**Background**

A supplier of teaching kits to schools and hobby shops needs a servo-driven biped humanoid robot kit. Pupils and hobbyists build it, teach it moves, wear it out and repair it. It replays stored poses on a table or classroom floor and needs no sense of balance. It is a middle-priced product: it must cost far less than a research robot, but outlast a toy.

**Goals**

- 16 driven joints, with which it walks, squats, bows, spars and dances.
- An unloaded joint makes a quarter turn within a third of a second.
- Each hand carries 50 g at arm's length.
- A head with lit eyes, and sound.
- Moves are loaded by cable from a computer or wirelessly from a phone.
- An on-board 7.4 V supply runs it for 0.7 h at an average of 22 W. It recharges within 5 h without being opened.

**Constraints**

- 2,000 robots a year.
- At most 420 mm tall when standing, and at most 2 kg.
- It lands on one foot with twice its own weight.
- A joint blocked at full drive must neither overheat its wiring nor leave the frame visibly bent.
- It is used indoors, on dry and level floors, and falls over from standing now and then.
- Leads must not be caught or pulled tight anywhere in the joints' travel.
- Any servo can be changed with ordinary hand tools and without soldering.
- It must accept the accessories that the supplier already stocks: a regulated 9 V, 1 A adaptor with a 5.5 x 2.1 mm barrel plug, and a USB Mini-B cable.

# The design

**Sharing out sixteen joints**

Five joints in each leg (hip roll, hip pitch, knee, ankle pitch, ankle roll) and three in each arm (shoulder pitch, shoulder roll, elbow) make sixteen. The other split is six and two. It buys a hip that turns, so the robot could steer cleanly, but the arm loses its elbow or its sideways lift, and sparring goes with it. I take five and three, and accept that the robot turns by shuffling.

The hard case is a step, with all the weight on one bent leg. If thigh and shin each lean 35 degrees, the knee stands 59.4 x sin 35 = 34 mm off the load line. At the full 2 kg, with 0.2 kg of it below the knee, that is 1.8 x 9.81 x 0.034 = 0.60 N m. Hip roll is worse. The hips are 65 mm apart, and a leg weighs about 0.35 kg, so the joint holds 9.81 x (1.3 x 0.0325 + 0.35 x 0.065) = 0.64 N m.

A hobby servo of 40 x 20 x 40.5 mm stalls at 1.67 N m, and I count on a third of that, 0.56 N m, as lasting. At 2 kg it isn't enough. A bigger servo would add its extra weight sixteen times, so I cut the robot to 1.65 kg instead. The knee then needs 0.48 N m and the hip 0.53. Sixteen servos with horns and battery take 1.07 kg, which leaves 0.58 kg for frame, head, boards and screws.

Arms are easy. Even with all 0.15 kg of the arm and the 50 g load at the fingertips, 138 mm out, the shoulder holds 0.2 x 9.81 x 0.138 = 0.27 N m. Ankle pitch sees up to 1.65 x 9.81 x 0.050 = 0.81 N m with the weight at the toe, which it can give only briefly.

I choose the servo with a stub opposite its output, so that a horn turns at each end. A single-shaft servo would carry the robot's 16 N about 25 mm off centre, and so tip its output bearings with 0.4 N m at every leg joint. The knees take the 270 degree version, the rest the 180.

**A leg made of servo cases**

The cases are part of the skeleton. A U bracket spans both horns, and its web bolts to the next bracket. Two such brackets back to back, turned 90 degrees, make the cross links at hip and ankle, with 46 mm between the axes. Axes that meet in one point would save that height but need a special frame round two servos. The height is there to spend: 14 + 92 + 59.4 + 58 mm brings the hips to 223 mm, and deck, neck and helmet end at 364.

The brackets are 1 mm aluminium 5052-H32. In glass-filled nylon, at about a tenth of the stiffness, an ear would have to be 2.2 mm thick. It would be no lighter, and every joint would grow wider. Each robot has twelve U brackets, two ankle brackets with their bolts 12 mm off centre, and four short case brackets. At 24,000, 4,000 and 8,000 a year these are stamped in progressive dies. The other sheet parts run at 2,000 to 4,000 a year, so they are laser-cut and bent, with simple flanges. All are tumbled and anodised.

The thigh channel holds two servos. With the knee servo straight up the thigh, the shin's bracket would strike the case at about 117 degrees of bend. I tilt that servo 66 degrees from the hip servo and set the knee 22.5 mm back, and the knee folds to 130.

A landing at twice the robot's weight, 32.4 N, overcomes a stalled ankle from 1.67 / 32.4 = 0.052 m off its axes. The sole is therefore only 96 x 77 mm. It reaches 50 mm ahead of the ankle pitch axis, 46 mm behind it and 50 mm outward from the ankle roll axis. Its inner edge stops 27 mm from the ankle, so the robot's middle, at 32.5 mm, lies 5.5 mm outside it. The robot therefore has to lean before it lifts a foot. With the bent leg 188 mm long, 5 degrees at the ankle moves the hips 16 mm, and the middle is then about 11 mm inside the edge.

**Torso, shoulders and head**

Two plates clamp the hip servos between them, so they stand 40.5 mm apart. The arm hangs on the shoulder pitch output alone, because a full fork there would have to reach into the torso. A channel-shaped mount carries that servo. Bent sheet scatters, so two top bolts on spacers place the mount, and everything else has play: 3.7 mm holes for M2.5 screws, slots in the plates' flanges, and 0.4 mm round the servo's stub in the deck's tab.

The battery sits behind the chest cover and the controller behind the back cover. The chest cover's pulse slit leaves pointed tongues, so a 0.8 mm polycarbonate liner ties them together and shields the pack.

The helmet has facets and round ears that sheet can't follow. It is moulded in ABS as two shells that part where the head is widest, so both leave a plain two-part mould without slides. Its visor is dark blue polycarbonate with two LEDs behind it.

**Current and leads**

All servos stalled draw 16 x 2 = 32 A, and 36 A from a full pack at 8.4 V, under the 40 A of the pack's protection board. Each side draws half through a 20 A fuse. A self-resetting fuse for each servo holds 0.75 A, above the 0.67 A of lasting torque, and cuts off a blocked joint within seconds. It holds less in a warm cover, so that has to be measured. The pack holds 7.4 x 2.2 = 16.3 Wh.

Every servo lead runs in one length to a keyed header: 500 mm from the ankles, 350 from knees, elbows and shoulder roll, 300 from the rest. Leg bundles pass behind the hip bracket, outside its sweep. Each arm has a free loop behind the shoulder. Couplings would make repair quicker, but they would work loose beside moving joints.

**Putting it together**

Idler screws go in before the forks. Their heads lie sunk in the horns, so a fork can slide over them. Brackets are bolted web to web while the nuts can still be reached. The torso grows round the hip servos, then come the head, shoulders, legs and arms, then boards, leads and covers. To change a servo, the builder undoes its fork and case screws and follows its lead to the controller. For an ankle that means opening the wrap up the whole leg and fitting new ties.

**Against the brief**

- Sixteen joints: met. Walking, squatting, bowing, sparring and dancing: to be tested. Hip roll has the thinnest margin, 0.53 of 0.56 N m, and "a third of stall" is itself an assumption.
- Quarter turn: met, 90 / 375 = 0.24 s unloaded.
- 50 g in each hand: met on both feet, at most 0.27 of 0.56 N m at the shoulder. On one leg, the two loads add 0.1 x 9.81 x 0.0325 = 0.03 N m at the hip and use up its margin, so loaded moves must keep both feet down. The fingers don't close, so a load has to be hung or tied on.
- Lit eyes, sound, cable and wireless: met, with two LEDs, a music module, a USB socket and a Bluetooth module.
- Running time: 16.3 / 22 = 0.74 h, so 0.7 h leaves only 5 % in the pack: to be tested. Charging at 0.64 A takes about 4 h through a socket in the back cover: within the 5 h if the pack fills up, which is to be tested.
- Stocked adaptor and cable: met, by a 5.5 x 2.1 mm barrel socket and a USB Mini-B one. The charger is rated for 9 V and nothing higher, and a wrong adaptor with the same plug will fit. A higher or reversed voltage could overheat the charger and set the pack on fire, so a cut-off between socket and charger blocks any that is reversed or above 9.6 V, just over what a regulated 9 V adaptor may give. Cut-off and charger together may drop only 9 - 8.4 = 0.6 V if the pack is to fill up, or 0.15 V with an adaptor 5 % low. The cut-off's 0.06 ohm takes 0.64 x 0.06 = 0.04 V of that, and a full charge has to be tested with both, also at 8.55 V.
- Height: met, 364 mm. Mass: met, 1.62 kg, and the sums allow for 1.65.
- Landing at twice its weight, 2 x 1.65 x 9.81 = 32 N: to be tested at 7.4 V, missed at the sole's edges on a low pack. At the toe and the outer edge it asks 32.4 x 0.050 = 1.62 N m of the ankle, just under the stall of 1.67. A toe 65 mm ahead would ask 2.1, and the foot would give way. Moves must land on a nearly straight leg, with the shin upright or at most 5 degrees forward: the heel then asks 32.4 x (0.046 + 0.058 x sin 5) = 1.65 N m of the knee, but with the shin at 35 degrees it would ask 2.6. With the shin 5 degrees back, the toe would ask 32.4 x (0.050 + 0.058 x sin 5) = 1.78. The step in the program still sets its foot down with the shin 9 degrees forward, where the heel would ask 32.4 x (0.046 + 0.058 x sin 9) = 1.78, so it has to be straightened before release. A low pack drives only 1.6 A through a stalled servo instead of 2, which leaves 1.67 x 1.6 / 2 = 1.34 N m, enough for 1.34 / 32.4 = 0.041 m from the axes. Before release the sole has to shrink, or hips, knees and ankles need stronger servos. The step also lands with its leg 15 degrees out sideways: at 208 x sin 15 = 54 mm from the hip, even a landing right under the ankle asks 32.4 x 0.054 = 1.75 N m of hip roll, so it has to land more upright. How much less a leaning leg allows has to be tested, and every pose loses some footing.
- Blocked joint: the wiring is met by the fuses, which trip at 1.5 A: a blocked servo draws 1.6 to 2.3 A, and plug and header bear 3. The frame is to be tested, but not as drawn. I estimate 185 MPa beside the U bracket's corner reliefs at full stall, against a yield of 193, and the very edge of the relief goes beyond it. A full pack makes that 185 x 8.4 / 7.4 = 210 MPa, so the bracket needs thicker sheet first.
- Falls from standing: to be tested. The shoulder, held on one side, is the likeliest to suffer. There are no brakes either, so the robot sags when it is switched off.
- Leads through the full travel: to be tested at both ends of every joint. The loops at the ankles stand about 7 mm out behind the heels, 15 mm above the floor, and could catch there, so they need a guard or a tighter run.
- Servo change with hand tools: met, at the price of new cable ties.
- Outlasting a toy: not shown, gears and leads need an endurance run.
- Middle price at 2,000 a year: not costed.

design.py (build123d, millimetres) builds the pieces and their assembly, and ends with product, the parts list, where each made piece names the folder of its shop programs. Its other words: bodies: what moves as one, the first standing still; joins: how the copies of a body hold; joints: a tree, each at 0 in the pose drawn; cables: drawn only; order: each copy with the way it comes from, and how far; show: about six seconds of the product at work; yearly: how many are made in a year; spec: the ratings, loads, sizes and flows of such a product; drives: what moves each axis; tools: tool points with their payload; balances: it walks, flies, swims or balances. Part 1 of 2:

FILE: design.py
"""A 16-servo biped with an anodised aluminium frame and a helmet."""

import functools
import math
from collections import defaultdict

from build123d import *


# ---------------------------------------------------------------- sheet and screws
SHEET = 1
BEND_R = 1
KNUCKLE = SHEET + BEND_R  # what a square bend takes from each outside size
RELIEF = 1.2
CORNER_R = 1
SCREW_HOLE = 2.2  # clears M2 and the 2 mm self-tapping screws
PILOT = 1.6
NUT_AF = 4

# ---------------------------------------------------------------- servo and horns
SERVO_L, SERVO_W, SERVO_H = 40, 20, 40.5
VOLTS, STALL_AMPS = 7.4, 2  # the current of one servo
HOLD_AMPS = 0.75  # of each servo's self-resetting fuse
ADAPTOR_VOLTS = 9  # regulated, and the only supply that the charger is rated for
SERVO_KINDS = {"knee": "Knee servo", "ankle pitch": "Ankle servo", "ankle roll": "Ankle servo", "shoulder roll": "Arm servo", "elbow": "Arm servo"}
LEAD_L = {"Servo": 300, "Arm servo": 350, "Knee servo": 350, "Ankle servo": 500}  # each lead runs in one length to its header
SERVO_NOSE = 10  # from the shaft to the near end of the case
SERVO_FACE = SERVO_H / 2
SERVO_SEAMS = (11, -13)
BOSS_D, BOSS_H = 13, 1
STUB_D = 6
LEAD_Z, GROMMET = -16, 2  # where the lead leaves the case
SPLINE_D, SPLINE_ROOT, SPLINE_TEETH, SPLINE_L = 5.8, 5.3, 25, 2.8  # the standard 25T servo spline
HORN_D, HORN_T, HORN_WALL = 20, 4, 1.5
HORN_FACE = 25.5  # from the middle of the case to the outer face of either horn
HORN_R = 7  # four screws on the standard 14 mm horn circle
HUB_D = 9.6
IDLER_RECESS, IDLER_RECESS_D, IDLER_PLAY = 1.8, 7.4, 0.2  # the idler screw's head lies flush, so a fork slides over it
IDLER_SEAT = HORN_FACE - HORN_T - IDLER_PLAY  # the shoulder behind the stub
LEAD_IN = 0.7  # on the edges of case and horns that enter a fork
MOUNT_NEAR, MOUNT_FAR = 20.5, 27.5  # rows of pilot holes in both faces of the case
TRIANGLE = [(MOUNT_NEAR, -HORN_R), (MOUNT_NEAR, HORN_R), (MOUNT_FAR, 0)]
TAIL_PAIR = [(MOUNT_FAR, -HORN_R), (MOUNT_FAR, HORN_R)]
SPARE_PAIR, SPARE_HOLE = [(14, -7.5), (14, 7.5)], (MOUNT_NEAR - HORN_R, 0)
CASE_SCREWS, CASE_SCREW_D, CASE_SCREW_WELL = [(-7.2, -7.2), (-7.2, 7.2)], 2.8, (3.4, 2)  # sunk in the corners beside each horn; the well's width and depth

# ---------------------------------------------------------------- brackets
BRACKET_W = 22
FORK_PLAY = 0.1  # at each ear of a fork; the screws draw it in
HORN_FORK, CASE_FORK = HORN_FACE + FORK_PLAY, SERVO_FACE + FORK_PLAY  # half the inside width
LIP, ANKLE_LIP = 5, 3.8  # the ankle's lips clear the foot servo at the end of the roll
CENTRE_HOLE = 8
WEB_HOLE = 6.2  # clears the head of a horn screw
EAR = 23  # from the back of a U bracket to its axis
CASE_REACH = 35  # from the back of a case bracket to the servo's axis
WEB_BOLT = HORN_R * math.sqrt(0.5)  # the horn circle, turned 45 degrees
WEB_BOLTS = [(x, y) for x in (-WEB_BOLT, WEB_BOLT) for y in (-WEB_BOLT, WEB_BOLT)]
ANKLE_SETBACK = 12  # the ankle bracket is bolted off centre
LIMB = EAR + CASE_REACH  # shin and upper arm, axis to axis

# ---------------------------------------------------------------- thigh
KNEE_DOWN, KNEE_BACK = 55, 22.5  # the knee axis, along and behind the hip servo
KNEE_TILT = 66  # between the two thigh servos
THIGH_SET = math.degrees(math.atan2(KNEE_BACK, KNEE_DOWN))
GUARD_TOP, GUARD_HEEL, GUARD_FRONT, GUARD_BACK = 17.5, 46, 11.25, 10.5

# ---------------------------------------------------------------- foot
ANKLE_Z = 14
SOLE_IN, SOLE_OUT, SOLE_TOE, SOLE_HEEL = 27, 50, 62, 34  # at 7.4 V and on a nearly straight leg, ankle and knee just bear a landing at any edge; on a low pack they don't
SOLE_CLIP = (20, 10)
SOLE_LIP = [(0, 3), (9, 11), (22, 11), (26, 6), (60, 6), (64, 11), (67, 11), (76, 3)]  # from the toe: along, high
WINDOW_IN, WINDOW_OUT = 14.5, 35
TAB_IN, TAB_OUT, TAB_LOW, TAB_HIGH = 10, 31, 6.5, 18
SOLE_HOLES = [(x, y) for x in (-17.5, 40) for y in (-52, 24)]

# ---------------------------------------------------------------- hand
PALM_X = 11.25
WRIST, PALM_TOP, THUMB_HEEL, KNUCKLES = 13, 28, 49, 66  # all from the elbow axis
THUMB_W, THUMB_TIP, THUMB_FORK, HAND_HALF = 8, 60.5, 45, 10.5
FINGER_BEND, FINGER_L, FINGERTIP_L = 45, 17, 8
FINGER_GAP, FINGER_PITCH = 5.5, 11
PALM_WINDOW = [(-6.5, 33), (6.5, 33), (9, 41), (0, 51), (-9, 41)]
PALM_EYE = (6, 9, 58.5)

# ---------------------------------------------------------------- torso, from the middle of the hip roll axes
HIP_X = 32.5
SHOULDER_Z = 71
TORSO_HALF = 57.5
DECK_Z = 89
PLATE_Y = SERVO_FACE + SHEET
PLATE_FLANGE = 11  # under the deck
PELVIS = (19, -7)
HIP_CLEAR_R, HIP_SLOT = 12.5, (7, 24)
WAIST = [(43, 7), (50, 31), (TORSO_HALF - 0.3, 38)]
MOUNT_TOP, MOUNT_IN, MOUNT_LOW, MOUNT_HALF = 96, 42, 40, 21
MOUNT_SLOT = (48.3, 24)
MOUNT_FLANGE, MOUNT_FLANGE_TOP, FLANGE_BOLT = 12, 84, (52, 45)  # inside each torso plate, and screwed to it
# A shoulder mount has one datum, its two top bolts and their spacers. All else that it meets lies across bends and has play
MOUNT_PLAY, MOUNT_LIP_GAP = 0.2, 0.5  # from each flange to its torso plate, and from the lip to the deck
FLANGE_HOLE, FLANGE_WASHER = 3.7, 6.5  # an M2.5 screw floats 0.6 each way, and its washer head still covers the hole
BOLT_SLOT = 3  # fore and aft, in the plates' top flanges
STUB_GAP, SEAT_GAP = 0.4, 0.7  # round the servo's stub in the deck's tab, which only backs it against a stall or a knock, and before the stub's shoulder
CLINCH_HOLE, CLINCH_SHANK, CLINCH_D, CLINCH_H = 4.2, 0.9, 6.3, 1.5  # the standard M2.5 self-clinching nut, one in each flange
PLUG_TIE_AT = (13.5, 43.5)  # the hole for the battery plug's tie
SHOULDER_BOLTS = [(53, -15), (53, 15)]
SPACER_L = MOUNT_TOP - SHEET - DECK_Z
YOKE_X = TORSO_HALF - SERVO_FACE + HORN_FACE
HANGER_X, HANGER_W = YOKE_X - HORN_FACE - IDLER_SEAT - SEAT_GAP, 12  # the deck's tab round each shoulder servo's stub
DECK_WINDOW = 39.5  # how far out the window reaches that the tab is folded from
STANDOFF_L, STANDOFF_AF = 20, 3.5
WIRE_WINDOW = (0, 74, 20, 10)  # in the rear plate, for the head's lead

CHEST_Y = PLATE_Y + STANDOFF_L + SHEET
CHEST_HALF, CHEST_SIDE, CHEST_WAIST, CHEST_TIP, CHEST_RIB = 47.5, 58.5, 30, 12.5, 33.5
COLLAR = (25, 80.5)
CHEST_POSTS = [(-36, 81), (36, 81), (0, 21)]
PULSE = [(-29, 59), (-9, 59), (-4.5, 66.5), (5.5, 50.5), (11, 59), (35, 59)]
PULSE_W = 1
LINER, LINER_R = (88, 40, 0.8), 3  # between the slit and the pack, and wider than both
GROMMET_LIP = 1  # what a grommet's flanges overlap the sheet, and their thickness
CHEST_GROMMET, BACK_GROMMET = (17.6, 6, 0.8), (13, 13, 1.5)
CHEST_GROMMET_Z, BACK_GROMMET_Z = 54, 45

BOARD_T = 1.6
BOARD_POST, COVER_POST = 18, 22
BOARD_Y = PLATE_Y + BOARD_POST
BOARD_HALF, BOARD_LOW, BOARD_TOP = 45, 34.5, 84
BACK_POSTS = [(x, z) for x in (-32, 32) for z in (81, 64)]
BOARD_POSTS = [(-26, 39), (26, 39)]
BACK_Y = BOARD_Y + BOARD_T + COVER_POST + SHEET
BACK_HALF, BACK_SIDE, BACK_LOW = 37.5, 58, 33
COVER_GAP = 0.5
ARCH_X, ARCH_W, ARCH_DEEP = 39, 17, 29
ARM_PORT, NECK_PORT = (66, 12, 16), (29, 10, 8)  # place, width and depth of the notches in side and top for the arm leads
POWER_PORT = (BACK_GROMMET_Z, BACK_GROMMET[0], BACK_GROMMET[1] + GROMMET_LIP - COVER_GAP)  # the same for the grommet of the battery's pigtail
USB_X, SWITCH_X, JACK_X, JACK_AXIS = 15, 0, -14, 6.5
PORTS = [(USB_X, 2, 9, 5), (SWITCH_X, 2.4, 10.5, 6), (JACK_X, JACK_AXIS, 12.5, 12.5)]  # across, above the board, wide, high; the last passes a barrel plug's grip
SWITCH_Z, LEVER_Z = 37.6, 31.4
USB_MOUTH = 33.4  # in the cover's port, so that a plug goes fully home
TIE_HOLES, TIE_HOLE = [(-34, 38.5), (34, 38.5)], 3.2  # for the ties that take the pull of the leg bundles
HEADER_X, HEADER_LOW, HEADER_PITCH, PIN_PITCH = 18, 53, 4, 2.54  # a column of eight servo headers for each side
CHANNELS = ["hip roll", "hip pitch", "knee", "ankle pitch", "ankle roll", "elbow", "shoulder roll", "shoulder pitch"]
HEADER_H, PIN_H, SHROUD_H, PLUG_H = 2.5, 6, 6.5, 14
SERVO_PLUG, PLUG_KEY = (7.9, 2.7), 0.8  # the standard JR plug, and its two chamfered edges
MODULE_SOCKETS = {"head": (41, 77), "music": (-41, 77)}  # at the edges of the parts side
SOCKET_H, MODULE_PLUG_H = 6, 2
POWER_PADS, POWER_HOLE = [(37, 51.7), (37, 44.5)], 3  # plus and minus
JACK_LUGS, SWITCH_LUG = [(0, 13.7, 0), (0, 7.7, 0), (4.7, 10.7, 90)], 4.1  # the standard footprints of barrel socket and slide switch

BATTERY, BATTERY_Z, PAD = (85, 17, 34), 54, (70, 1.5, 26)
MUSIC, MUSIC_Z, MUSIC_POST, MUSIC_HOLE, MUSIC_SOCKET_X = (42, 24), 53, 6, 18, -13
MUSIC_POSTS = [(-MUSIC_HOLE, MUSIC_Z), (MUSIC_HOLE, MUSIC_Z)]

# ---------------------------------------------------------------- head, from the middle of the helmet's floor
NECK_T = 5
NECK = [(8, -23), (16.5, -13), (19, 15), (13, 21)]
NECK_BOLTS, NECK_WAY = [(-10, -3), (10, -3)], (0, 6.5, 7)
NECK_SCREW_Y, NECK_SCREW_DEEP = -7, 6
NECK_SLOT = 15  # in deck and neck plate; the head's lead passes with its plug on
HELMET_WALL, HELMET_SEAM, HELMET_DRAFT = 2, 11, 1  # the shells part across the ears, where the helmet is widest
SHUT_OFF = 4  # the lean of the floor slots' sides and the visor's edges, along which cavity and core shut on each other
BROW_BEVEL = (36.5, 2.5)  # where it leaves the face, and how far back it reaches
FACE_Y, BROW_Z, CROWN_Z, CROWN_HALF, HELMET_HALF, TEMPLE_Z, JAW_Z = -25, 39.5, 47, 7, 22, 42, 8
CHEEK, NAPE = (18.5, -13), (36, 29)
FACE_FACETS = [  # three corners of each flat
    [(0, FACE_Y, 0), (9.5, FACE_Y, 0), (0, FACE_Y, BROW_Z)],
    [(9.5, FACE_Y, 0), (CROWN_HALF, FACE_Y, BROW_Z), (*CHEEK, 20)],
    [(*CHEEK, 0), (*CHEEK, BROW_Z), (HELMET_HALF, HELMET_SEAM, 0)],
    [(0, FACE_Y, BROW_BEVEL[0]), (CROWN_HALF, FACE_Y, BROW_BEVEL[0]), (0, FACE_Y + BROW_BEVEL[1], BROW_Z)],
    [(0, FACE_Y, BROW_Z), (0, HELMET_SEAM, CROWN_Z), (CROWN_HALF, HELMET_SEAM, CROWN_Z)],
    [(CROWN_HALF, FACE_Y, BROW_Z), (CROWN_HALF, HELMET_SEAM, CROWN_Z), (HELMET_HALF, HELMET_SEAM, TEMPLE_Z)],
    [(*CHEEK, JAW_Z), (HELMET_HALF, HELMET_SEAM, JAW_Z), (19, HELMET_SEAM, 0)],
    [(0, HELMET_SEAM, 0), (19, HELMET_SEAM, 0), (0, FACE_Y, (HELMET_SEAM - FACE_Y) * math.tan(math.radians(HELMET_DRAFT)))],
]
REAR_FACETS = [
    [(HELMET_HALF, HELMET_SEAM, 0), (HELMET_HALF, HELMET_SEAM, CROWN_Z), (20.5, NAPE[0], 0)],
    [(0, HELMET_SEAM, CROWN_Z), (CROWN_HALF, HELMET_SEAM, CROWN_Z), (0, 35, 43)],
    [(CROWN_HALF, HELMET_SEAM, CROWN_Z), (HELMET_HALF, HELMET_SEAM, TEMPLE_Z), (CROWN_HALF, 35, 43)],
    [(0, 35, 43), (0, *NAPE), (CROWN_HALF, *NAPE)],
    [(0, *NAPE), (CROWN_HALF, *NAPE), (0, 26, 6)],
    [(0, HELMET_SEAM + 3, 0), (19, HELMET_SEAM + 3, 0), (0, 26, 6)],
    [(0, HELMET_SEAM, 0), (19, HELMET_SEAM, 0), (0, NAPE[0], (NAPE[0] - HELMET_SEAM) * math.tan(math.radians(HELMET_DRAFT)))],
    [(HELMET_HALF, HELMET_SEAM, JAW_Z), (19, HELMET_SEAM, 0), (20.5, NAPE[0], JAW_Z)],
]
EYE_WINDOW = [(-27, 13.2), (-11, 13.6), (-2.5, 23.5), (-11, 31), (-27, 31.4)]  # seen from the side
BROW = [(-9.5, 25), (9.5, 25), (13.5, 32), (-13.5, 32)]  # seen from the front
CHEEK_LINE, CHEEK_STEP = [(5, 46), (2.5, 34), (1, 18), (-3, 4)], 0.4
EAR_Z, EAR_D, EAR_RISE = 25.5, 17, 3
GROOVE_W, GROOVE_DEEP = 0.8, 0.3
JAW_LINE = [(13.5, 11.5), (14.2, 6), (16, 1.5)]  # seen from the front
EAR_GROOVES, NAPE_GROOVE = (EAR_Z - 2, EAR_Z + 2), 35.5  # the ears' grooves run level, along the mould's pull
VISOR_T, VISOR_LOW, VISOR_TOP, VISOR_END = 1.2, 12, 33, -1  # its edges lie behind the face shell
VISOR_FLARE = (VISOR_END - FACE_Y) * math.tan(math.radians(SHUT_OFF))  # of each edge, from the face to the wings' ends
HELMET_SCREW_Z, HELMET_SCREW_Y = 32, -11
EYE_BOARD, EYE_BOARD_Y = (26, 4, 27.5), -9.5  # width, lower and upper edge
EYE_POSTS, EYES, EYE_SOCKET_Z = [(-7.5, 8), (7.5, 8)], [(-7, 21), (7, 21)], 8  # posts and socket
RADIO, RADIO_AT, ANTENNA = (19.5, 13), (-5, 18.5), 6  # the wireless module; its antenna end stands over the board's edge
RADIO_PADS = [*[(RADIO[0] / 2, k * PIN_PITCH) for k in (-1.5, -0.5, 0.5, 1.5)], (0, -RADIO[1] / 2), (0, RADIO[1] / 2)]  # plus, ground, receive, send, two more grounds

# ---------------------------------------------------------------- harness
CORE_D, WRAP_D, POWER_D = 1.2, 6, 3.6
LEAD_TURN = 4.5  # what a servo lead needs to turn a corner
PH_PITCH, XH_PITCH = 2, 2.5  # the standard JST PH plugs of the modules, and the JST XH balance plug
T_PLUG, T_PLUG_AT = (13.5, 8, 16), (63, -1, 36)  # under the left shoulder mount, below the sweep of the yoke
SADDLE, SADDLE_AT = (10, 2.4), (48, 53.5)  # width and height of the tie mount for the battery's leads, and its place on the front plate
PACK_LEAD_Y = -PLATE_Y - SADDLE[1] - POWER_D / 2
PACK_LEAD_Z = {"black": 49.5, "red": 53.1, "balance": 56.7}  # side by side from the pack, over the tie mount and through the grommet
TIE_AT, TIE_W, TIE_T = (31.7, -6, 15), 2.5, 0.8  # the bundle beside a bracket's ear, from the bracket's axis
POST_D = STANDOFF_AF / math.cos(math.radians(30))
LEG_GRIP = (40, BOARD_Y + BOARD_T + WRAP_D / 2 + 0.1, TIE_HOLES[1][1])  # where the ties inside the back cover hold the leads
ARM_GRIP = (BACK_POSTS[3][0] + POST_D, 50, BACK_POSTS[3][1])

LEAN = 2  # of the torso, to its left
STANCE = {
    "left": {"hip pitch": 14, "knee": 21, "shoulder pitch": 2, "shoulder roll": 144, "elbow": 4},
    "right": {"hip roll": 2, "hip pitch": 37, "knee": 80, "shoulder pitch": 26, "shoulder roll": 32, "elbow": -70},
}
RANGES = {"hip roll": (-15, 80), "hip pitch": (-45, 90), "knee": (0, 130), "ankle pitch": (-70, 70), "ankle roll": (-30, 45),
          "shoulder pitch": (-60, 120), "shoulder roll": (0, 170), "elbow": (-90, 90)}  # the controller's limits
SIDES = {"left": 1, "right": -1}

UP = (Align.CENTER, Align.CENTER, Align.MIN)
DOWN = (Align.CENTER, Align.CENTER, Align.MAX)


# ================================================================ sheet-metal features
def edge_of(face, at, toward):
    """Where a bend leaves a flat: a plane on the flat with its origin at `at` and y pointing off the edge."""
    x, y = toward
    return Plane(face.from_local_coords((*at, 0)), face.x_dir * y - face.y_dir * x, face.z_dir)


def fold(edge, angle, *spans):
    """Adds a bend along each span of the edge, upward if the angle is positive, and gives the plane of the flange beyond."""
    centre = edge.from_local_coords((0, 0, KNUCKLE if angle > 0 else -BEND_R))
    axis = Axis(centre, edge.x_dir * math.copysign(1, angle))
    for start, end in spans:
        section = Face(Wire.make_polygon([edge.from_local_coords(p) for p in ((start, 0, 0), (end, 0, 0), (end, 0, SHEET), (start, 0, SHEET))]))
        revolve(section, axis, abs(angle))
    turn = Axis((0, 0, 0), axis.direction)
    return Plane(centre + (edge.origin - centre).rotate(turn, abs(angle)), edge.x_dir, edge.z_dir.rotate(turn, abs(angle)))


def setback(angle):
    """What a bend takes from the outside sizes on either side of it."""
    return KNUCKLE * math.tan(math.radians(angle / 2))


def outline(*corners, mode=Mode.ADD):
    """Adds a polygon to the sketch; a third number rounds that corner."""
    face = Face(Wire.make_polygon([c[:2] for c in corners]))
    for x, y, radius in (c for c in corners if len(c) > 2):
        face = face.fillet_2d(radius, [face.vertices().sort_by_distance((x, y, 0))[0]])
    add(face if face.normal_at().Z > 0 else -face, mode=mode)


def mirrored(half):
    """The corners of one half, followed by those of the other."""
    return [*half, *[(-x, *rest) for x, *rest in reversed(half) if x]]


def holes(places, d=SCREW_HOLE):
    with Locations(*places):
        Circle(d / 2, mode=Mode.SUBTRACT)


def notch(at, width, depth, rotation=0):
    """A round-ended cut that runs `depth` in from an edge."""
    with Locations(at):
        SlotOverall(2 * depth, width, rotation=rotation, mode=Mode.SUBTRACT)


# ================================================================ limb brackets
def lipped_u(half, reach, bolted_at=0, high=LIP):
    """A U of sheet with round ears that carry the horn pattern `reach` above its back, and a lip along each side of the web."""
    # The corners are open, with round-ended reliefs; so that these don't neck the web, the lips are bent up outside the ears' width
    x, y = half - BEND_R, BRACKET_W / 2
    lip = x - RELIEF
    with BuildPart() as bracket:
        with BuildSketch():
            Rectangle(2 * x, BRACKET_W)
            with GridLocations(2 * x - RELIEF, BRACKET_W, 2, 2):
                Circle(RELIEF / 2, mode=Mode.SUBTRACT)
            holes([(bolted_at, 0)], WEB_HOLE)
            holes([(bolted_at + a, b) for a, b in WEB_BOLTS])
        extrude(amount=SHEET)
        for s in (1, -1):
            with BuildSketch(fold(edge_of(Plane.XY, (s * x, 0), (s, 0)), 90, (-BRACKET_W / 2, BRACKET_W / 2))):
                Rectangle(BRACKET_W, reach - KNUCKLE, align=(Align.CENTER, Align.MIN))
                with Locations((0, reach - KNUCKLE)):
                    Circle(BRACKET_W / 2)
                    Circle(CENTRE_HOLE / 2, mode=Mode.SUBTRACT)
                    with PolarLocations(HORN_R, 4):
                        Circle(SCREW_HOLE / 2, mode=Mode.SUBTRACT)
            extrude(amount=SHEET)
            with BuildSketch(fold(edge_of(Plane.XY, (0, s * y), (0, s)), 90, (-lip, lip))):
                outline(*mirrored([(lip, 0), (lip, high - KNUCKLE, CORNER_R)]))
            extrude(amount=SHEET)
    return bracket.part


def make_u_bracket():
    return lipped_u(HORN_FORK, EAR)


def make_ankle_bracket():
    return lipped_u(HORN_FORK, EAR, -ANKLE_SETBACK, ANKLE_LIP)


def make_case_bracket():
    return lipped_u(CASE_FORK, CASE_REACH - MOUNT_NEAR)


def make_thigh_channel():
    """Web on z = 0, y down the thigh from the hip axis."""
    x, base = CASE_FORK - BEND_R, GUARD_FRONT - KNUCKLE
    tilt = math.radians(KNEE_TILT)
    knee = [(KNEE_DOWN - a * math.cos(tilt) - b * math.sin(tilt), KNEE_BACK - a * math.sin(tilt) + b * math.cos(tilt)) for a, b in [*TAIL_PAIR, TRIANGLE[2]]]
    with BuildPart() as channel:
        with BuildSketch():
            outline(*mirrored([(x, GUARD_TOP), (x, KNEE_DOWN)]))
        extrude(amount=SHEET)
        for s in (1, -1):
            with BuildSketch(fold(edge_of(Plane.XY, (s * x, 0), (s, 0)), 90, (-s * GUARD_TOP, -s * KNEE_DOWN))):
                outline((-s * GUARD_TOP, 0), (-s * GUARD_TOP, base + GUARD_BACK, 2), (-s * GUARD_HEEL, base + GUARD_BACK, 2), (-s * KNEE_DOWN, 2, 2), (-s * KNEE_DOWN, 0))
                holes([(-s * down, base + back) for down, back in [*TAIL_PAIR, *TRIANGLE[1:], *knee]])
            extrude(amount=SHEET)
    return channel.part


def make_hand():
    """Back of the hand on z = 0, y from the elbow axis to the fingers."""
    x, base = CASE_FORK - BEND_R, PALM_X - KNUCKLE
    gaps = [k * FINGER_PITCH for k in (-1, 0, 1)]
    cuts = [-x, *[g + s * FINGER_GAP / 2 for g in gaps for s in (-1, 1)], x]
    fingers = list(zip(cuts[::2], cuts[1::2]))
    inner, fork = base + HAND_HALF, base + HAND_HALF - THUMB_W
    with BuildPart() as hand:
        with BuildSketch():
            outline(*mirrored([(x, PALM_TOP), (x, KNUCKLES)]))
            outline(*[(*p, CORNER_R) for p in PALM_WINDOW], mode=Mode.SUBTRACT)
            with Locations((0, PALM_EYE[2])):
                SlotOverall(PALM_EYE[1], PALM_EYE[0], rotation=90, mode=Mode.SUBTRACT)
        extrude(amount=SHEET)
        for s in (1, -1):
            side = [(PALM_TOP, 0), (PALM_TOP, 1), (PALM_TOP - RELIEF, 1), (PALM_TOP - RELIEF, base - HAND_HALF), (WRIST, base - HAND_HALF, 2), (WRIST, inner, 2),
                    (THUMB_TIP - THUMB_W / 2, inner), (THUMB_TIP - THUMB_W / 2, fork), (THUMB_FORK, fork, CORNER_R), (THUMB_FORK, fork - 3, CORNER_R),
                    (THUMB_HEEL, 3.5, CORNER_R), (THUMB_HEEL, 0)]
            with BuildSketch(fold(edge_of(Plane.XY, (s * x, 0), (s, 0)), 90, (-s * PALM_TOP, -s * THUMB_HEEL))):
                outline(*[(-s * along, *rest) for along, *rest in side])
                with Locations((-s * (THUMB_TIP - THUMB_W / 2), inner - THUMB_W / 2)):
                    Circle(THUMB_W / 2)
                # The spare holes lie 1 nearer to the middle, off the bend
                holes([(-s * a, base + b) for a, b in [*TRIANGLE, (MOUNT_FAR + 1, 1 - HORN_R), (MOUNT_FAR + 1, HORN_R - 1)]])
            extrude(amount=SHEET)
        first = fold(edge_of(Plane.XY, (0, KNUCKLES), (0, 1)), FINGER_BEND, (-x, x))
        with BuildSketch(first):
            outline(*mirrored([(x, 0), (x, FINGER_L)]))
            with Locations(*[(g, FINGER_L) for g in gaps]):  # the gaps begin clear of the knuckle's bend
                RectangleRounded(FINGER_GAP, 2 * (FINGER_L - 2.6), CORNER_R, mode=Mode.SUBTRACT)
        extrude(amount=SHEET)
        with BuildSketch(fold(edge_of(first, (0, FINGER_L), (0, 1)), FINGER_BEND, *fingers)):
            outline(*mirrored([(x, 0), (x, FINGERTIP_L, 2)]))
            with Locations(*[(g, 0) for g in gaps]):
                RectangleRounded(FINGER_GAP, 2 * (FINGERTIP_L - 3), CORNER_R, mode=Mode.SUBTRACT)
        extrude(amount=SHEET)
    return hand.part


@functools.cache
def make_left_sole():
    """On the floor, under the middle of the ankle roll servo; the servo's two tabs are folded up out of the window."""
    inner, outer = KNUCKLE - SOLE_IN, SOLE_OUT - KNUCKLE
    toe, heel, root = SOLE_CLIP[1] - SOLE_TOE, SOLE_HEEL - SOLE_CLIP[1], CASE_FORK + KNUCKLE
    with BuildPart() as sole:
        with BuildSketch():
            outline((inner, toe), (SOLE_CLIP[0] - SOLE_IN, -SOLE_TOE, 5), (SOLE_OUT - SOLE_CLIP[0], -SOLE_TOE, 5), (outer, toe),
                    (outer, heel), (SOLE_OUT - SOLE_CLIP[0], SOLE_HEEL, 5), (SOLE_CLIP[0] - SOLE_IN, SOLE_HEEL, 5), (inner, heel))
            outline((-TAB_IN, -root), (TAB_OUT, -root), (TAB_OUT, root), (-TAB_IN, root), mode=Mode.SUBTRACT)
            for start, end in ((-WINDOW_IN, -TAB_IN), (TAB_OUT, WINDOW_OUT)):
                with Locations(((start + end) / 2, 0)):
                    RectangleRounded(end - start, 2 * (root + 1.5), CORNER_R, mode=Mode.SUBTRACT)
            holes(SOLE_HOLES)
        extrude(amount=SHEET)
        for s, x in ((1, outer), (-1, inner)):
            with BuildSketch(fold(edge_of(Plane.XY, (x, 0), (s, 0)), 90, (-s * toe, -s * heel))):
                outline((-s * toe, 0), *[(-s * (toe + along), high - KNUCKLE, CORNER_R) for along, high in SOLE_LIP], (-s * heel, 0))
            extrude(amount=SHEET)
            tab = [(-TAB_IN, KNUCKLE), (-TAB_IN, TAB_LOW, CORNER_R), (6, TAB_LOW, 2), (11, TAB_HIGH, 2), (TAB_OUT, TAB_HIGH, 2), (TAB_OUT, KNUCKLE)]
            with BuildSketch(fold(edge_of(Plane.XY, (0, -s * root), (0, s)), 90, (-s * TAB_IN, s * TAB_OUT))):
                outline(*[(s * across, high - KNUCKLE, *rest) for across, high, *rest in tab])
                holes([(s * a, ANKLE_Z - KNUCKLE + b) for a, b in TRIANGLE[::2]])
            extrude(amount=SHEET)
    return sole.part


def make_right_sole():
    with BuildPart() as sole:
        add(mirror(make_left_sole(), Plane.YZ, mode=Mode.PRIVATE))
    return sole.part


# ================================================================ torso
def torso_plate(posts, wired=False):
    """Outer face on z = 0, y up from the hip axes; the top edge is folded in under the deck."""
    top, half = DECK_Z - SHEET - KNUCKLE, WAIST[-1][0]
    with BuildPart() as plate:
        with BuildSketch():
            outline(*mirrored([(*PELVIS, CORNER_R), (HIP_X - HIP_CLEAR_R + 2, 3), (HIP_X, 3), (*WAIST[0], CORNER_R), *[(*p, 3) for p in WAIST[1:]], (half, top)]))
            holes([(HIP_X, 0), (-HIP_X, 0)], 2 * HIP_CLEAR_R)
            with Locations((HIP_X, 0), (-HIP_X, 0)):
                RectangleRounded(HIP_SLOT[0], 2 * HIP_SLOT[1], CORNER_R, mode=Mode.SUBTRACT)
            hip = [*TRIANGLE, *TAIL_PAIR, *SPARE_PAIR]
            holes([*[(s * HIP_X + b, a) for s in (1, -1) for a, b in hip], (-10, -1), (10, -1), *posts])
            holes(mirrored([FLANGE_BOLT]), FLANGE_HOLE)
            if wired:
                with Locations(WIRE_WINDOW[:2]):
                    RectangleRounded(*WIRE_WINDOW[2:], 3, mode=Mode.SUBTRACT)
        extrude(amount=SHEET)
        with BuildSketch(fold(edge_of(Plane.XY, (0, top), (0, 1)), 90, (-half, half))):
            outline(*mirrored([(half, 0), (half, PLATE_FLANGE - KNUCKLE, CORNER_R)]))
            x, y = SHOULDER_BOLTS[1]
            with Locations(*[(s * x, PLATE_Y - KNUCKLE - y) for s in (1, -1)]):
                SlotOverall(BOLT_SLOT, SCREW_HOLE, rotation=90, mode=Mode.SUBTRACT)
        extrude(amount=SHEET)
    return plate.part


def make_front_plate():
    return torso_plate(CHEST_POSTS)


def make_rear_plate():
    return torso_plate([*BACK_POSTS, *BOARD_POSTS, *MUSIC_POSTS, CHEST_POSTS[2]], wired=True)


def make_deck():
    """Top face on z = 0. Two tabs are folded out of its windows and back the idler stubs of the shoulder pitch servos."""
    root, drop = HANGER_X - KNUCKLE, DECK_Z - SHOULDER_Z - KNUCKLE
    half, side = HANGER_W / 2, HANGER_W / 2 + RELIEF
    with BuildPart() as deck:
        with BuildSketch():
            RectangleRounded(2 * WAIST[-1][0], 2 * PLATE_Y, CORNER_R)
            holes([*NECK_BOLTS, *[(s * x, y) for s in (1, -1) for x, y in SHOULDER_BOLTS]])
            with Locations(NECK_WAY[:2]):
                RectangleRounded(NECK_SLOT, NECK_WAY[2], 2, mode=Mode.SUBTRACT)
            window = [(root, side), (DECK_WINDOW, side, 5)]
            holes([(s * root, y) for s in (1, -1) for y in (half + RELIEF / 2, -half - RELIEF / 2)], RELIEF)
            for s in (1, -1):
                outline(*[(s * x, y, *rest) for x, y, *rest in window], *[(s * x, -y, *rest) for x, y, *rest in reversed(window)], mode=Mode.SUBTRACT)
        extrude(amount=SHEET)
        for s in (1, -1):
            with BuildSketch(fold(edge_of(Plane.XY, (s * root, 0), (s, 0)), 90, (-half, half))):
                Rectangle(HANGER_W, drop, align=(Align.CENTER, Align.MIN))
                with Locations((0, drop)):
                    Circle(half)
                holes([(0, drop)], STUB_D + 2 * STUB_GAP)
            extrude(amount=SHEET)
    return deck.part


def make_shoulder_mount():
    """Outer face on z = 0, y up from the shoulder axis; the top is folded in, and its lip down toward the deck. A flange on each side makes the wall a channel."""
    top, low, side = MOUNT_TOP - SHOULDER_Z - KNUCKLE, MOUNT_LOW - SHOULDER_Z, TORSO_HALF + SHEET
    across, x, high = side - MOUNT_IN - 2 * KNUCKLE, SERVO_FACE - MOUNT_PLAY - KNUCKLE, MOUNT_FLANGE_TOP - SHOULDER_Z
    with BuildPart() as mount:
        with BuildSketch():
            outline(*mirrored([(x, low), (x, high + RELIEF), (MOUNT_HALF, high + RELIEF, CORNER_R), (MOUNT_HALF, top)]))
            holes(mirrored([(x, high + RELIEF / 2)]), RELIEF)
            holes([(0, 0)], BOSS_D + 1)
            holes([(b, -a) for a, b in TRIANGLE])
            holes(mirrored([(PLUG_TIE_AT[0], PLUG_TIE_AT[1] - SHOULDER_Z)]), TIE_HOLE)
        extrude(amount=SHEET)
        for s in (1, -1):
            with BuildSketch(fold(edge_of(Plane.XY, (s * x, 0), (s, 0)), 90, (-s * low, -s * high))):
                outline((-s * low, 0), (-s * low, MOUNT_FLANGE - KNUCKLE, 2), (-s * high, MOUNT_FLANGE - KNUCKLE, 2), (-s * high, 0))
                holes([(-s * (FLANGE_BOLT[1] - SHOULDER_Z), side - KNUCKLE - FLANGE_BOLT[0])], CLINCH_HOLE)
            extrude(amount=SHEET)
        roof = fold(edge_of(Plane.XY, (0, top), (0, 1)), 90, (-MOUNT_HALF, MOUNT_HALF))
        with BuildSketch(roof):
            Rectangle(2 * MOUNT_HALF, across, align=(Align.CENTER, Align.MIN))
            holes([(y, side - KNUCKLE - x) for x, y in SHOULDER_BOLTS])
            with Locations((0, side - KNUCKLE - MOUNT_SLOT[0])):
                SlotOverall(MOUNT_SLOT[1], SCREW_HOLE, mode=Mode.SUBTRACT)
        extrude(amount=SHEET)
        with BuildSketch(fold(edge_of(roof, (0, across), (0, 1)), 90, (-MOUNT_HALF, MOUNT_HALF))):
            outline(*mirrored([(MOUNT_HALF, 0), (MOUNT_HALF, MOUNT_TOP - DECK_Z - MOUNT_LIP_GAP - KNUCKLE, CORNER_R)]))
        extrude(amount=SHEET)
    return mount.part


def make_chest_cover():
    """Show face on z = 0, y up from the hip axes, x toward the robot's right."""
    x, top = CHEST_HALF - setback(45), DECK_Z - KNUCKLE
    swept, depth = CHEST_SIDE - CHEST_HALF, CHEST_Y - PLATE_Y - COVER_GAP
    facet, side = swept * math.sqrt(2) - 2 * setback(45), depth - swept - setback(45)
    wing, lid = DECK_Z - SHEET - COVER_GAP, x - RELIEF
    with BuildPart() as cover:
        with BuildSketch():
            outline(*mirrored([(0, CHEST_TIP, 2), (x, CHEST_WAIST), (x, top - 1), (lid, top - 1), (lid, top), (COLLAR[0], top), (0, COLLAR[1], CORNER_R)]))
            holes(CHEST_POSTS)
            for (x0, z0), (x1, z1) in zip(PULSE, PULSE[1:]):
                with Locations((-(x0 + x1) / 2, (z0 + z1) / 2)):
                    SlotCenterToCenter(math.hypot(x1 - x0, z1 - z0), PULSE_W, rotation=math.degrees(math.atan2(z1 - z0, x0 - x1)), mode=Mode.SUBTRACT)
        extrude(amount=SHEET)
        for s in (1, -1):
            slant = fold(edge_of(Plane.XY, (s * x, 0), (s, 0)), 45, (-s * CHEST_WAIST, -s * (top - 1)))
            with BuildSketch(slant):
                outline((-s * CHEST_WAIST, 0), (-s * CHEST_RIB, facet), (-s * wing, facet), (-s * wing, 2), (-s * (top - 1), 0))
            extrude(amount=SHEET)
            with BuildSketch(fold(edge_of(slant, (0, facet), (0, 1)), 45, (-s * CHEST_RIB, -s * wing))):
                outline((-s * CHEST_RIB, 0), (-s * CHEST_RIB, side, CORNER_R), (-s * wing, side, CORNER_R), (-s * wing, 0))
                with Locations((-s * CHEST_GROMMET_Z, side)):
                    RectangleRounded(CHEST_GROMMET[0], 2 * (CHEST_GROMMET[1] + GROMMET_LIP - COVER_GAP), CHEST_GROMMET[1] / 2, mode=Mode.SUBTRACT)
            extrude(amount=SHEET)
            roof = [(COLLAR[0], 0), (CHEST_HALF + KNUCKLE, 0), (CHEST_SIDE, swept - KNUCKLE, CORNER_R), (CHEST_SIDE, depth - KNUCKLE, CORNER_R), (COLLAR[0] - 4, depth - KNUCKLE, CORNER_R)]
            with BuildSketch(fold(edge_of(Plane.XY, (0, top), (0, 1)), 90, (s * COLLAR[0], s * lid))):
                outline(*[(s * across, *rest) for across, *rest in roof])
            extrude(amount=SHEET)
    return cover.part


def make_chest_liner():
    """Bonded inside the chest cover, it ties the tongues of the slit together and keeps their points off the pack"""
    with BuildPart() as liner:
        with BuildSketch():
            RectangleRounded(*LINER[:2], LINER_R)
        extrude(amount=LINER[2])
    return liner.part


def make_back_cover():
    """Show face on z = 0, y up from the hip axes, x toward the robot's left. Top and floor overlap the sides, whose edges back them against a knock."""
    x, top, low = BACK_HALF - setback(45), DECK_Z - KNUCKLE, BACK_LOW + KNUCKLE
    swept, depth = BACK_SIDE - BACK_HALF, BACK_Y - PLATE_Y - COVER_GAP
    facet, side = swept * math.sqrt(2) - 2 * setback(45), depth - swept - setback(45)
    lid, end = x - RELIEF, depth - KNUCKLE
    upper, lower = DECK_Z - SHEET - COVER_GAP, BACK_LOW + SHEET + COVER_GAP
    lid_outline = mirrored([(BACK_HALF + KNUCKLE, 0), (BACK_SIDE, swept - KNUCKLE, CORNER_R), (BACK_SIDE, end, CORNER_R)])
    with BuildPart() as cover:
        with BuildSketch():
            outline(*mirrored([(lid, low), (lid, low + 1), (x, low + 1), (x, top - 1), (lid, top - 1), (lid, top)]))
            holes(BACK_POSTS)
        extrude(amount=SHEET)
        for s in (1, -1):
            slant = fold(edge_of(Plane.XY, (s * x, 0), (s, 0)), 45, (-s * (low + 1), -s * (top - 1)))
            with BuildSketch(slant):
                outline((-s * (low + 1), 0), (-s * lower, 2), (-s * lower, facet), (-s * upper, facet), (-s * upper, 2), (-s * (top - 1), 0))
            extrude(amount=SHEET)
            with BuildSketch(fold(edge_of(slant, (0, facet), (0, 1)), 45, (-s * lower, -s * upper))):
                outline((-s * lower, 0), (-s * lower, side, CORNER_R), (-s * upper, side, CORNER_R), (-s * upper, 0))
                for place, *size in (ARM_PORT, POWER_PORT) if s > 0 else (ARM_PORT,):
                    notch((-s * place, side), *size, rotation=90)
            extrude(amount=SHEET)
        with BuildSketch(fold(edge_of(Plane.XY, (0, top), (0, 1)), 90, (-lid, lid))):
            outline(*lid_outline)
            for s in (1, -1):
                notch((s * NECK_PORT[0], end), *NECK_PORT[1:], rotation=90)
        extrude(amount=SHEET)
        with BuildSketch(fold(edge_of(Plane.XY, (0, low), (0, -1)), 90, (-lid, lid))) as floor:
            outline(*lid_outline)
            for s in (1, -1):
                notch((s * ARCH_X, end), ARCH_W, ARCH_DEEP, rotation=90)
            fillet([v for v in floor.vertices() if abs(v.Y - end) < 0.01 and abs(v.X) < ARCH_X + ARCH_W], 4)
            for across, above, wide, high in PORTS:
                with Locations((-across, BACK_Y - KNUCKLE - BOARD_Y - BOARD_T - above)):
                    RectangleRounded(wide, high, 0.5, mode=Mode.SUBTRACT)
        extrude(amount=SHEET)
    return cover.part


# ================================================================ head
def neck_seats():
    """Where a screw's head bears on each slanted side of the neck plate, facing out."""
    (x0, y0), (x1, y1) = NECK[1:3]
    x = x0 + (x1 - x0) * (NECK_SCREW_Y - y0) / (y1 - y0)
    return [Plane((s * x, NECK_SCREW_Y, NECK_T / 2), (0, 0, 1), (s * (y1 - y0), x0 - x1, 0)) for s in (1, -1)]


def make_neck_plate():
    with BuildPart() as plate:
        with BuildSketch():
            outline(*mirrored([(*p, 2) for p in NECK]))
            holes(NECK_BOLTS)
            with Locations((0, NECK_WAY[1] - NECK_WAY[2] / 2)):  # passes the head's lead and clears the gate marks of both shells
                RectangleRounded(NECK_SLOT, 10, 2, align=(Align.CENTER, Align.MIN), mode=Mode.SUBTRACT)
        extrude(amount=NECK_T)
        with Locations(*neck_seats()):
            Hole(PILOT / 2, NECK_SCREW_DEEP)
    return plate.part


def facet_plane(corners, side=1):
    """The plane of one of the helmet's flats, facing out."""
    a, b, c = (Vector(side * x, y, z) for x, y, z in corners)
    normal = (b - a).cross(c - a).normalized()
    return Plane(a, z_dir=normal if normal.dot(a - Vector(0, 5, 24)) > 0 else -normal)


@functools.cache
def helmet_form(way, inset=0):
    """The faceted body before the seam (way -1) or behind it (way 1), `inset` under the outer faces."""
    with BuildPart() as form:
        with Locations((0, HELMET_SEAM + way * 25, CROWN_Z / 2)):
            Box(60, 50, 70)
        for corners in REAR_FACETS if way > 0 else FACE_FACETS:
            for side in (1, -1) if abs(facet_plane(corners).z_dir.X) > 0.01 else (1,):
                split(bisect_by=facet_plane(corners, side).offset(-inset), keep=Keep.BOTTOM)
        fillet([e for e in form.edges() if abs(e.center().Y - HELMET_SEAM) > 0.01], 0.8)
    return form.part


@functools.cache
def ear_domes(way, inset=0):
    """The halves of both round ear bosses that lie on one shell."""
    rim, foot = EAR_D / 2 - inset, HELMET_HALF - 1.5 - inset
    with BuildPart() as ears:
        with BuildSketch(Plane.XZ.offset(-HELMET_SEAM)):
            with BuildLine():
                Polyline((HELMET_HALF + EAR_RISE - inset, EAR_Z), (foot, EAR_Z), (foot, EAR_Z + rim), (foot + 2.6, EAR_Z + rim - 0.5))
                TangentArc((HELMET_HALF + EAR_RISE - inset, EAR_Z), (foot + 2.6, EAR_Z + rim - 0.5), tangent=(0, 1))
            make_face()
        revolve(axis=Axis((0, HELMET_SEAM, EAR_Z), (-way, 0, 0)), revolution_arc=180)
        mirror(about=Plane.YZ)
    return ears.part


@functools.cache
def helmet_room(way):
    with BuildPart() as room:
        add(helmet_form(way, HELMET_WALL))
        add(ear_domes(way, HELMET_WALL))
    return room.part


def post(x, z, y0, y1, d):
    """A moulded post or core pin along y, d across at its tip y1, with 0.6 degrees of draft."""
    grown = abs(y1 - y0) * math.tan(math.radians(0.6))
    return Solid.make_cone(d / 2 + grown, d / 2, abs(y1 - y0), Plane((x, y0, z), z_dir=(0, y1 - y0, 0)))


def floor_slots():
    """They widen toward the seam, where they are open: two for the neck bolts and one for the leads."""
    lean = math.radians(SHUT_OFF)
    with BuildPart() as slots:
        with BuildSketch(Plane.XY.offset(-HELMET_WALL)):
            for x, y, width in [*[(*p, 2.4) for p in NECK_BOLTS], NECK_WAY]:
                half, start = width / 2 * math.cos(lean), y - width / 2 * math.sin(lean)
                mouth = half + (HELMET_SEAM - start) * math.tan(lean)
                with BuildLine():
                    Polyline((x - half, start), (x - mouth, HELMET_SEAM), (x + mouth, HELMET_SEAM), (x + half, start))
                    ThreePointArc((x + half, start), (x, y - width / 2), (x - half, start))
                make_face()
        extrude(amount=2 * HELMET_WALL + 1)
    return slots.part


def nut_ribs():
    """Two on the floor beside each neck bolt keep its square nut from turning"""
    x, half = NECK_BOLTS[1][0], NUT_AF / 2 + 0.2
    with BuildPart() as ribs:
        for s in (1, -1):
            for y, grow in ((HELMET_SEAM - 4, 0), (FACE_Y, 0.3)):
                with BuildSketch(Plane.XZ.offset(-y)):
                    with Locations((x + s * (half + 0.5), 1)):
                        Rectangle(1 + 2 * grow, 2.5 + grow, align=(Align.CENTER, Align.MIN))
            loft()
        mirror(about=Plane.YZ)
        add(helmet_form(-1, HELMET_WALL / 2), mode=Mode.INTERSECT)
    return ribs.part


def ear_grooves(way):
    """Two across each ear boss."""
    with BuildPart() as grooves:
        with Locations(*[(HELMET_HALF + EAR_RISE, HELMET_SEAM, z) for z in EAR_GROOVES]):
            Box(2 * EAR_RISE - 2.6, EAR_D, GROOVE_W)
        with Locations((-GROOVE_DEEP, 0, 0)):
            add(ear_domes(way), mode=Mode.SUBTRACT)
        mirror(about=Plane.YZ)
    return grooves.part


def make_face_shell():
    with BuildPart() as jaw:
        with BuildSketch(Plane.XZ):
            SlotArc(Edge.make_three_point_arc(*JAW_LINE), GROOVE_W)
        extrude(amount=-FACE_Y)
        split(bisect_by=facet_plane(FACE_FACETS[1]).offset(-GROOVE_DEEP))
        mirror(about=Plane.YZ)
    with BuildPart() as window:
        with BuildSketch(Plane.YZ):
            outline(*EYE_WINDOW)
        extrude(amount=HELMET_HALF + 1, both=True)
        with BuildSketch(Plane.XZ):
            outline(*BROW)
        extrude(amount=30, mode=Mode.SUBTRACT)
    with BuildPart() as cheeks:
        with BuildSketch(Plane.YZ):
            outline(*CHEEK_LINE, (FACE_Y, CHEEK_LINE[-1][1]), (FACE_Y, CHEEK_LINE[0][1]))
        extrude(amount=HELMET_HALF + 1)
        split(bisect_by=facet_plane(FACE_FACETS[2]).offset(-CHEEK_STEP))
        mirror(about=Plane.YZ)
    with BuildPart() as shell:
        add(helmet_form(-1))
        add(cheeks, mode=Mode.SUBTRACT)
        add(ear_domes(-1))
        add([jaw.part, ear_grooves(-1)], mode=Mode.SUBTRACT)
        add([helmet_room(-1), window.part, floor_slots()], mode=Mode.SUBTRACT)
        add(nut_ribs())
        # Posts for the eye board and for the rear shell's screw
        for x, z, tip in [*[(*p, EYE_BOARD_Y - BOARD_T) for p in EYE_POSTS], (0, HELMET_SCREW_Z, HELMET_SCREW_Y)]:
            add(post(x, z, FACE_Y + HELMET_WALL - 0.5, tip, 4.2))
            add(post(x, z, tip, tip - 11, PILOT - 0.22), mode=Mode.SUBTRACT)
    return shell.part


def screw_well():
    return post(0, HELMET_SCREW_Z, NAPE[0] + 1, HELMET_SCREW_Y + 1.5, 5)

def make_rear_shell():
    with BuildPart() as ribs:  # their ends locate the face shell
        for z in (14, 36):
            with BuildSketch(Plane.XZ.offset(3 - HELMET_SEAM)) as tip:
                outline((17.6, z - 0.45), (19.55, z - 0.45), (19.55, z + 0.45), (17.6, z + 0.45))
            with BuildSketch(Plane.XZ.offset(-NAPE[0])) as root:
                outline((17, z - 0.75), (22, z - 0.75), (22, z + 0.75), (17, z + 0.75))
            loft()
        mirror(about=Plane.YZ)
        add(helmet_form(1, HELMET_WALL / 2) + helmet_form(-1, HELMET_WALL + 0.05), mode=Mode.INTERSECT)
    with BuildPart() as creases:  # from above each ear to the nape
        with Locations((HELMET_HALF, HELMET_SEAM, NAPE_GROOVE)):
            Box(8, NAPE[0], GROOVE_W, align=(Align.CENTER, Align.MIN, Align.CENTER))
        split(bisect_by=facet_plane(REAR_FACETS[0]).offset(-GROOVE_DEEP))
        mirror(about=Plane.YZ)
    with BuildPart() as shell:
        add([helmet_form(1), ear_domes(1)])
        add([creases.part, ear_grooves(1)], mode=Mode.SUBTRACT)
        add(helmet_room(1), mode=Mode.SUBTRACT)
        add(ribs)
        add(post(0, HELMET_SCREW_Z, NAPE[0] - 1.5, HELMET_SCREW_Y, 7.6))
        add([screw_well(), post(0, HELMET_SCREW_Z, HELMET_SCREW_Y + 2, HELMET_SCREW_Y - 1, 2.3)], mode=Mode.SUBTRACT)
    return shell.part


def visor_band():
    with BuildPart() as band:
        with BuildSketch(Plane.YZ):
            outline((FACE_Y, VISOR_LOW), (VISOR_END, VISOR_LOW - VISOR_FLARE), (VISOR_END, VISOR_TOP + VISOR_FLARE), (FACE_Y, VISOR_TOP))
        extrude(amount=HELMET_HALF, both=True)
    return band.part


def make_visor():
    with BuildPart() as visor:
        add(visor_band())
        add(helmet_form(-1, HELMET_WALL), mode=Mode.INTERSECT)
        add(helmet_form(-1, HELMET_WALL + VISOR_T), mode=Mode.SUBTRACT)
        with BuildSketch(Plane.XZ):  # clears the screw post behind the brow
            with Locations((0, VISOR_TOP)):
                RectangleRounded(9, 10, 2)
        extrude(amount=30, mode=Mode.SUBTRACT)
    return visor.part


# ================================================================ boards
def make_controller():
    """Parts side up, y as z in the torso, x toward the robot's right."""
    with BuildPart() as board:
        with BuildSketch():
            outline(*mirrored([(BOARD_HALF, BOARD_LOW, 2), (BOARD_HALF, BOARD_TOP, 2)]))
            holes([*BACK_POSTS, *BOARD_POSTS])
            holes(TIE_HOLES, TIE_HOLE)
            holes([(-x, z) for x, z in POWER_PADS], POWER_HOLE)
            holes([(s * SWITCH_LUG - SWITCH_X, SWITCH_Z) for s in (1, -1)], 1.5)
            for across, back, turn in JACK_LUGS:
                with Locations((across - JACK_X, BOARD_LOW + back)):
                    SlotOverall(3, 1, rotation=turn, mode=Mode.SUBTRACT)
        extrude(amount=BOARD_T)
    return board.part


def make_eye_board():
    width, low, top = EYE_BOARD
    with BuildPart() as board:
        with BuildSketch():
            outline(*mirrored([(width / 2, low, 2), (width / 2, top, 2)]))
            holes(EYE_POSTS)
        extrude(amount=BOARD_T)
    return board.part


# ================================================================ bought parts
STUB_END = HORN_FACE - IDLER_RECESS + IDLER_PLAY
SPLINE_END = HORN_FACE - HORN_T + SPLINE_L


def spline(play=0):
    with BuildSketch() as teeth:
        turns = [math.pi * k / SPLINE_TEETH for k in range(2 * SPLINE_TEETH)]
        radii = [(SPLINE_D + play) / 2, (SPLINE_ROOT + play) / 2] * SPLINE_TEETH
        outline(*[(r * math.cos(t), r * math.sin(t)) for r, t in zip(radii, turns)])
    return teeth.sketch


def horn_wheel():
    """Outer face on z = 0, cored from below between hub, rim and four spokes that take the screws."""
    with BuildPart() as wheel:
        Cylinder(HORN_D / 2, HORN_T, align=DOWN)
        chamfer(wheel.edges().group_by(Axis.Z)[-1], LEAD_IN)
        with BuildSketch(Plane.XY.offset(-HORN_T)) as pockets:
            Circle(HORN_D / 2 - HORN_WALL)
            Circle(HUB_D / 2, mode=Mode.SUBTRACT)
            with PolarLocations(0, 2, angular_range=180):
                Rectangle(HORN_D, 4.2, mode=Mode.SUBTRACT)
            fillet(pockets.vertices(), 0.6)
        extrude(amount=HORN_T - HORN_WALL, mode=Mode.SUBTRACT)
        fillet(wheel.edges().filter_by_position(Axis.Z, -HORN_WALL - 0.01, -HORN_WALL + 0.01), 0.4)
        with Locations((0, 0, -HORN_T)):
            Cone(STUB_D / 2 + 0.4, STUB_D / 2 - 0.4, 0.8, align=UP, mode=Mode.SUBTRACT)  # lead-in for the spline or the stub
        with PolarLocations(HORN_R, 4):
            Hole(PILOT / 2)
    return wheel.part


def make_drive_horn():
    with BuildPart() as horn:
        add(horn_wheel())
        extrude(Pos(0, 0, -HORN_T) * spline(0.04), SPLINE_L, mode=Mode.SUBTRACT)
        Hole(1.6)
    return horn.part


def make_idler_horn():
    with BuildPart() as horn:
        add(horn_wheel())
        CounterBoreHole((STUB_D + 0.2) / 2, IDLER_RECESS_D / 2, IDLER_RECESS)
    return horn.part


def make_servo_case():
    """Shaft along z with the output up, body toward +x; motor, gears, potentiometer and driver are inside the unit."""
    middle = SERVO_L / 2 - SERVO_NOSE
    with BuildPart() as case:
        with BuildSketch():
            with Locations((middle, 0)):
                RectangleRounded(SERVO_L, SERVO_W, 2.5)
        extrude(amount=SERVO_FACE, both=True)
        chamfer(case.edges().group_by(Axis.Z)[0] + case.edges().group_by(Axis.Z)[-1], LEAD_IN)
        with BuildSketch(*[Plane.XY.offset(z) for z in SERVO_SEAMS]):
            with Locations((middle, 0)):
                Rectangle(SERVO_L + 1, SERVO_W + 1)
                RectangleRounded(SERVO_L - 0.5, SERVO_W - 0.5, 2.25, mode=Mode.SUBTRACT)
        extrude(amount=0.3, mode=Mode.SUBTRACT)
        Cylinder(BOSS_D / 2, SERVO_FACE + BOSS_H, align=UP)
        Cylinder(HUB_D / 2, IDLER_SEAT, align=DOWN)
        Cylinder(STUB_D / 2, STUB_END, align=DOWN)
        chamfer(case.edges().group_by(Axis.Z)[0], 0.3)
        with Locations((-SERVO_NOSE, 0, LEAD_Z)):
            Box(2 * GROMMET, 6, 3)
        with Locations((0, 0, SERVO_SEAMS[0])):
            Cylinder(3.05, 12, align=UP, mode=Mode.SUBTRACT)
        with Locations((0, 0, -STUB_END)):
            Cylinder(1.2, 6.5, align=UP, mode=Mode.SUBTRACT)
        with Locations(*[(a, b, z) for a, b in [*TRIANGLE, *TAIL_PAIR, *SPARE_PAIR, SPARE_HOLE] for z in (-SERVO_FACE, SERVO_FACE)]):
            Cylinder(PILOT / 2, 11, mode=Mode.SUBTRACT)
        with Locations(*[Pos(a, b, f * (SERVO_FACE - CASE_SCREW_WELL[1])) * Rot(90 - 90 * f, 0, 0) for a, b in CASE_SCREWS for f in (1, -1)]):
            Cylinder(CASE_SCREW_WELL[0] / 2, CASE_SCREW_WELL[1], align=UP, mode=Mode.SUBTRACT)
            Cylinder(CASE_SCREW_D / 2, 1.2, align=UP)
            with Locations((0, 0, 0.5)):
                with PolarLocations(0, 2, angular_range=180):
                    Box(1.6, 0.4, 1, align=UP, mode=Mode.SUBTRACT)
    return case.part


def make_servo_output():
    with BuildPart() as shaft:
        with Locations((0, 0, SERVO_SEAMS[0])):
            Cylinder(3, SERVO_FACE + BOSS_H - SERVO_SEAMS[0], align=UP)
        extrude(Pos(0, 0, SERVO_FACE + BOSS_H) * spline(), SPLINE_END - SERVO_FACE - BOSS_H)
        with Locations((0, 0, SPLINE_END)):
            Cylinder(1.5, 7, align=DOWN, mode=Mode.SUBTRACT)
    return shaft.part


def pan_screw(d, length, head_d, head_h, point=0, washer=0):
    """A cross-recessed pan head on z = 0, shank down."""
    tip = [(0.2 * d, -length), (d / 2, point - length)] if point else [(d / 2, -length)]
    seat = [(washer / 2, 0), (washer / 2, 0.6), (head_d / 2, 0.6)] if washer else [(head_d / 2, 0)]
    with BuildPart() as screw:
        with BuildSketch(Plane.XZ):
            outline((0, -length), *tip, (d / 2, 0), *seat, (head_d / 2, head_h, 0.5 * head_h), (0, head_h))
        revolve(axis=Axis.Z)
        with BuildSketch(Plane.XY.offset(head_h)):
            with PolarLocations(0, 2, angular_range=180):
                Rectangle(0.5 * head_d, 0.13 * head_d)
        extrude(amount=-0.55 * head_h, mode=Mode.SUBTRACT)
    return screw.part


def m2_nut(flats, height):
    with BuildPart() as nut:
        with BuildSketch():
            RegularPolygon(NUT_AF / 2, flats, major_radius=False, rotation=45 if flats == 4 else 0)
            holes([(0, 0)], 2)
        extrude(amount=height)
    return nut.part


def make_clinch_nut():
    """Its body stands on z = 0, and its shank is pressed down into the sheet."""
    with BuildPart() as nut:
        Cylinder(CLINCH_D / 2, CLINCH_H, align=UP)
        Cylinder(CLINCH_HOLE / 2, CLINCH_SHANK, align=DOWN)
        Hole(2.5 / 2)
    return nut.part


def standoff(length, stud=0, bore=2):
    """A hexagonal brass pillar on z = 0, tapped M2 from both ends or with an M2 stud below."""
    with BuildPart() as pillar:
        with BuildSketch():
            RegularPolygon(STANDOFF_AF / 2, 6, major_radius=False)
        extrude(amount=length)
        with Locations(*[(0, 0, z) for z in ((length,) if stud else (0, length))]):
            Cylinder(bore / 2, 12, mode=Mode.SUBTRACT)
        if stud:
            Cylinder(1, stud, align=DOWN)
    return pillar.part


def block(size, radius):
    with BuildPart() as part:
        Box(*size)
        fillet(part.edges().filter_by(Axis.X), radius)
    return part.part


MUSIC_SOCKET = Plane((MUSIC_SOCKET_X, SOCKET_H - MUSIC[1] / 2, BOARD_T + 2.25), (1, 0, 0), (0, -1, 0))  # lying at the module's upper edge


def make_music_module():
    with BuildPart() as module:
        with BuildSketch():
            RectangleRounded(*MUSIC, 2)
            holes([(-MUSIC_HOLE, 0), (MUSIC_HOLE, 0)])
        extrude(amount=BOARD_T)
        with Locations((3, 0)):
            Cylinder(10, 6, align=UP)  # speaker
        with Locations(MUSIC_SOCKET):
            add(make_module_socket())
    return module.part


def make_wireless_module():
    """The printed antenna lies at -x; half holes in the edges are soldered to the eye board's lands."""
    with BuildPart() as module:
        with BuildSketch():
            Rectangle(*RADIO)
            holes(RADIO_PADS, 0.8)
        extrude(amount=0.8)
        with Locations((ANTENNA / 2 - 0.5, 0)):
            Box(RADIO[0] - ANTENNA - 1.5, RADIO[1] - 2, 2.2, align=UP)  # shield
    return module.part


def keyed_outline(grow):
    """The section of a servo plug, `grow` larger all round."""
    x, y = (size / 2 + grow for size in SERVO_PLUG)
    outline(*mirrored([(x - PLUG_KEY, -y), (x, PLUG_KEY - y), (x, y)]))
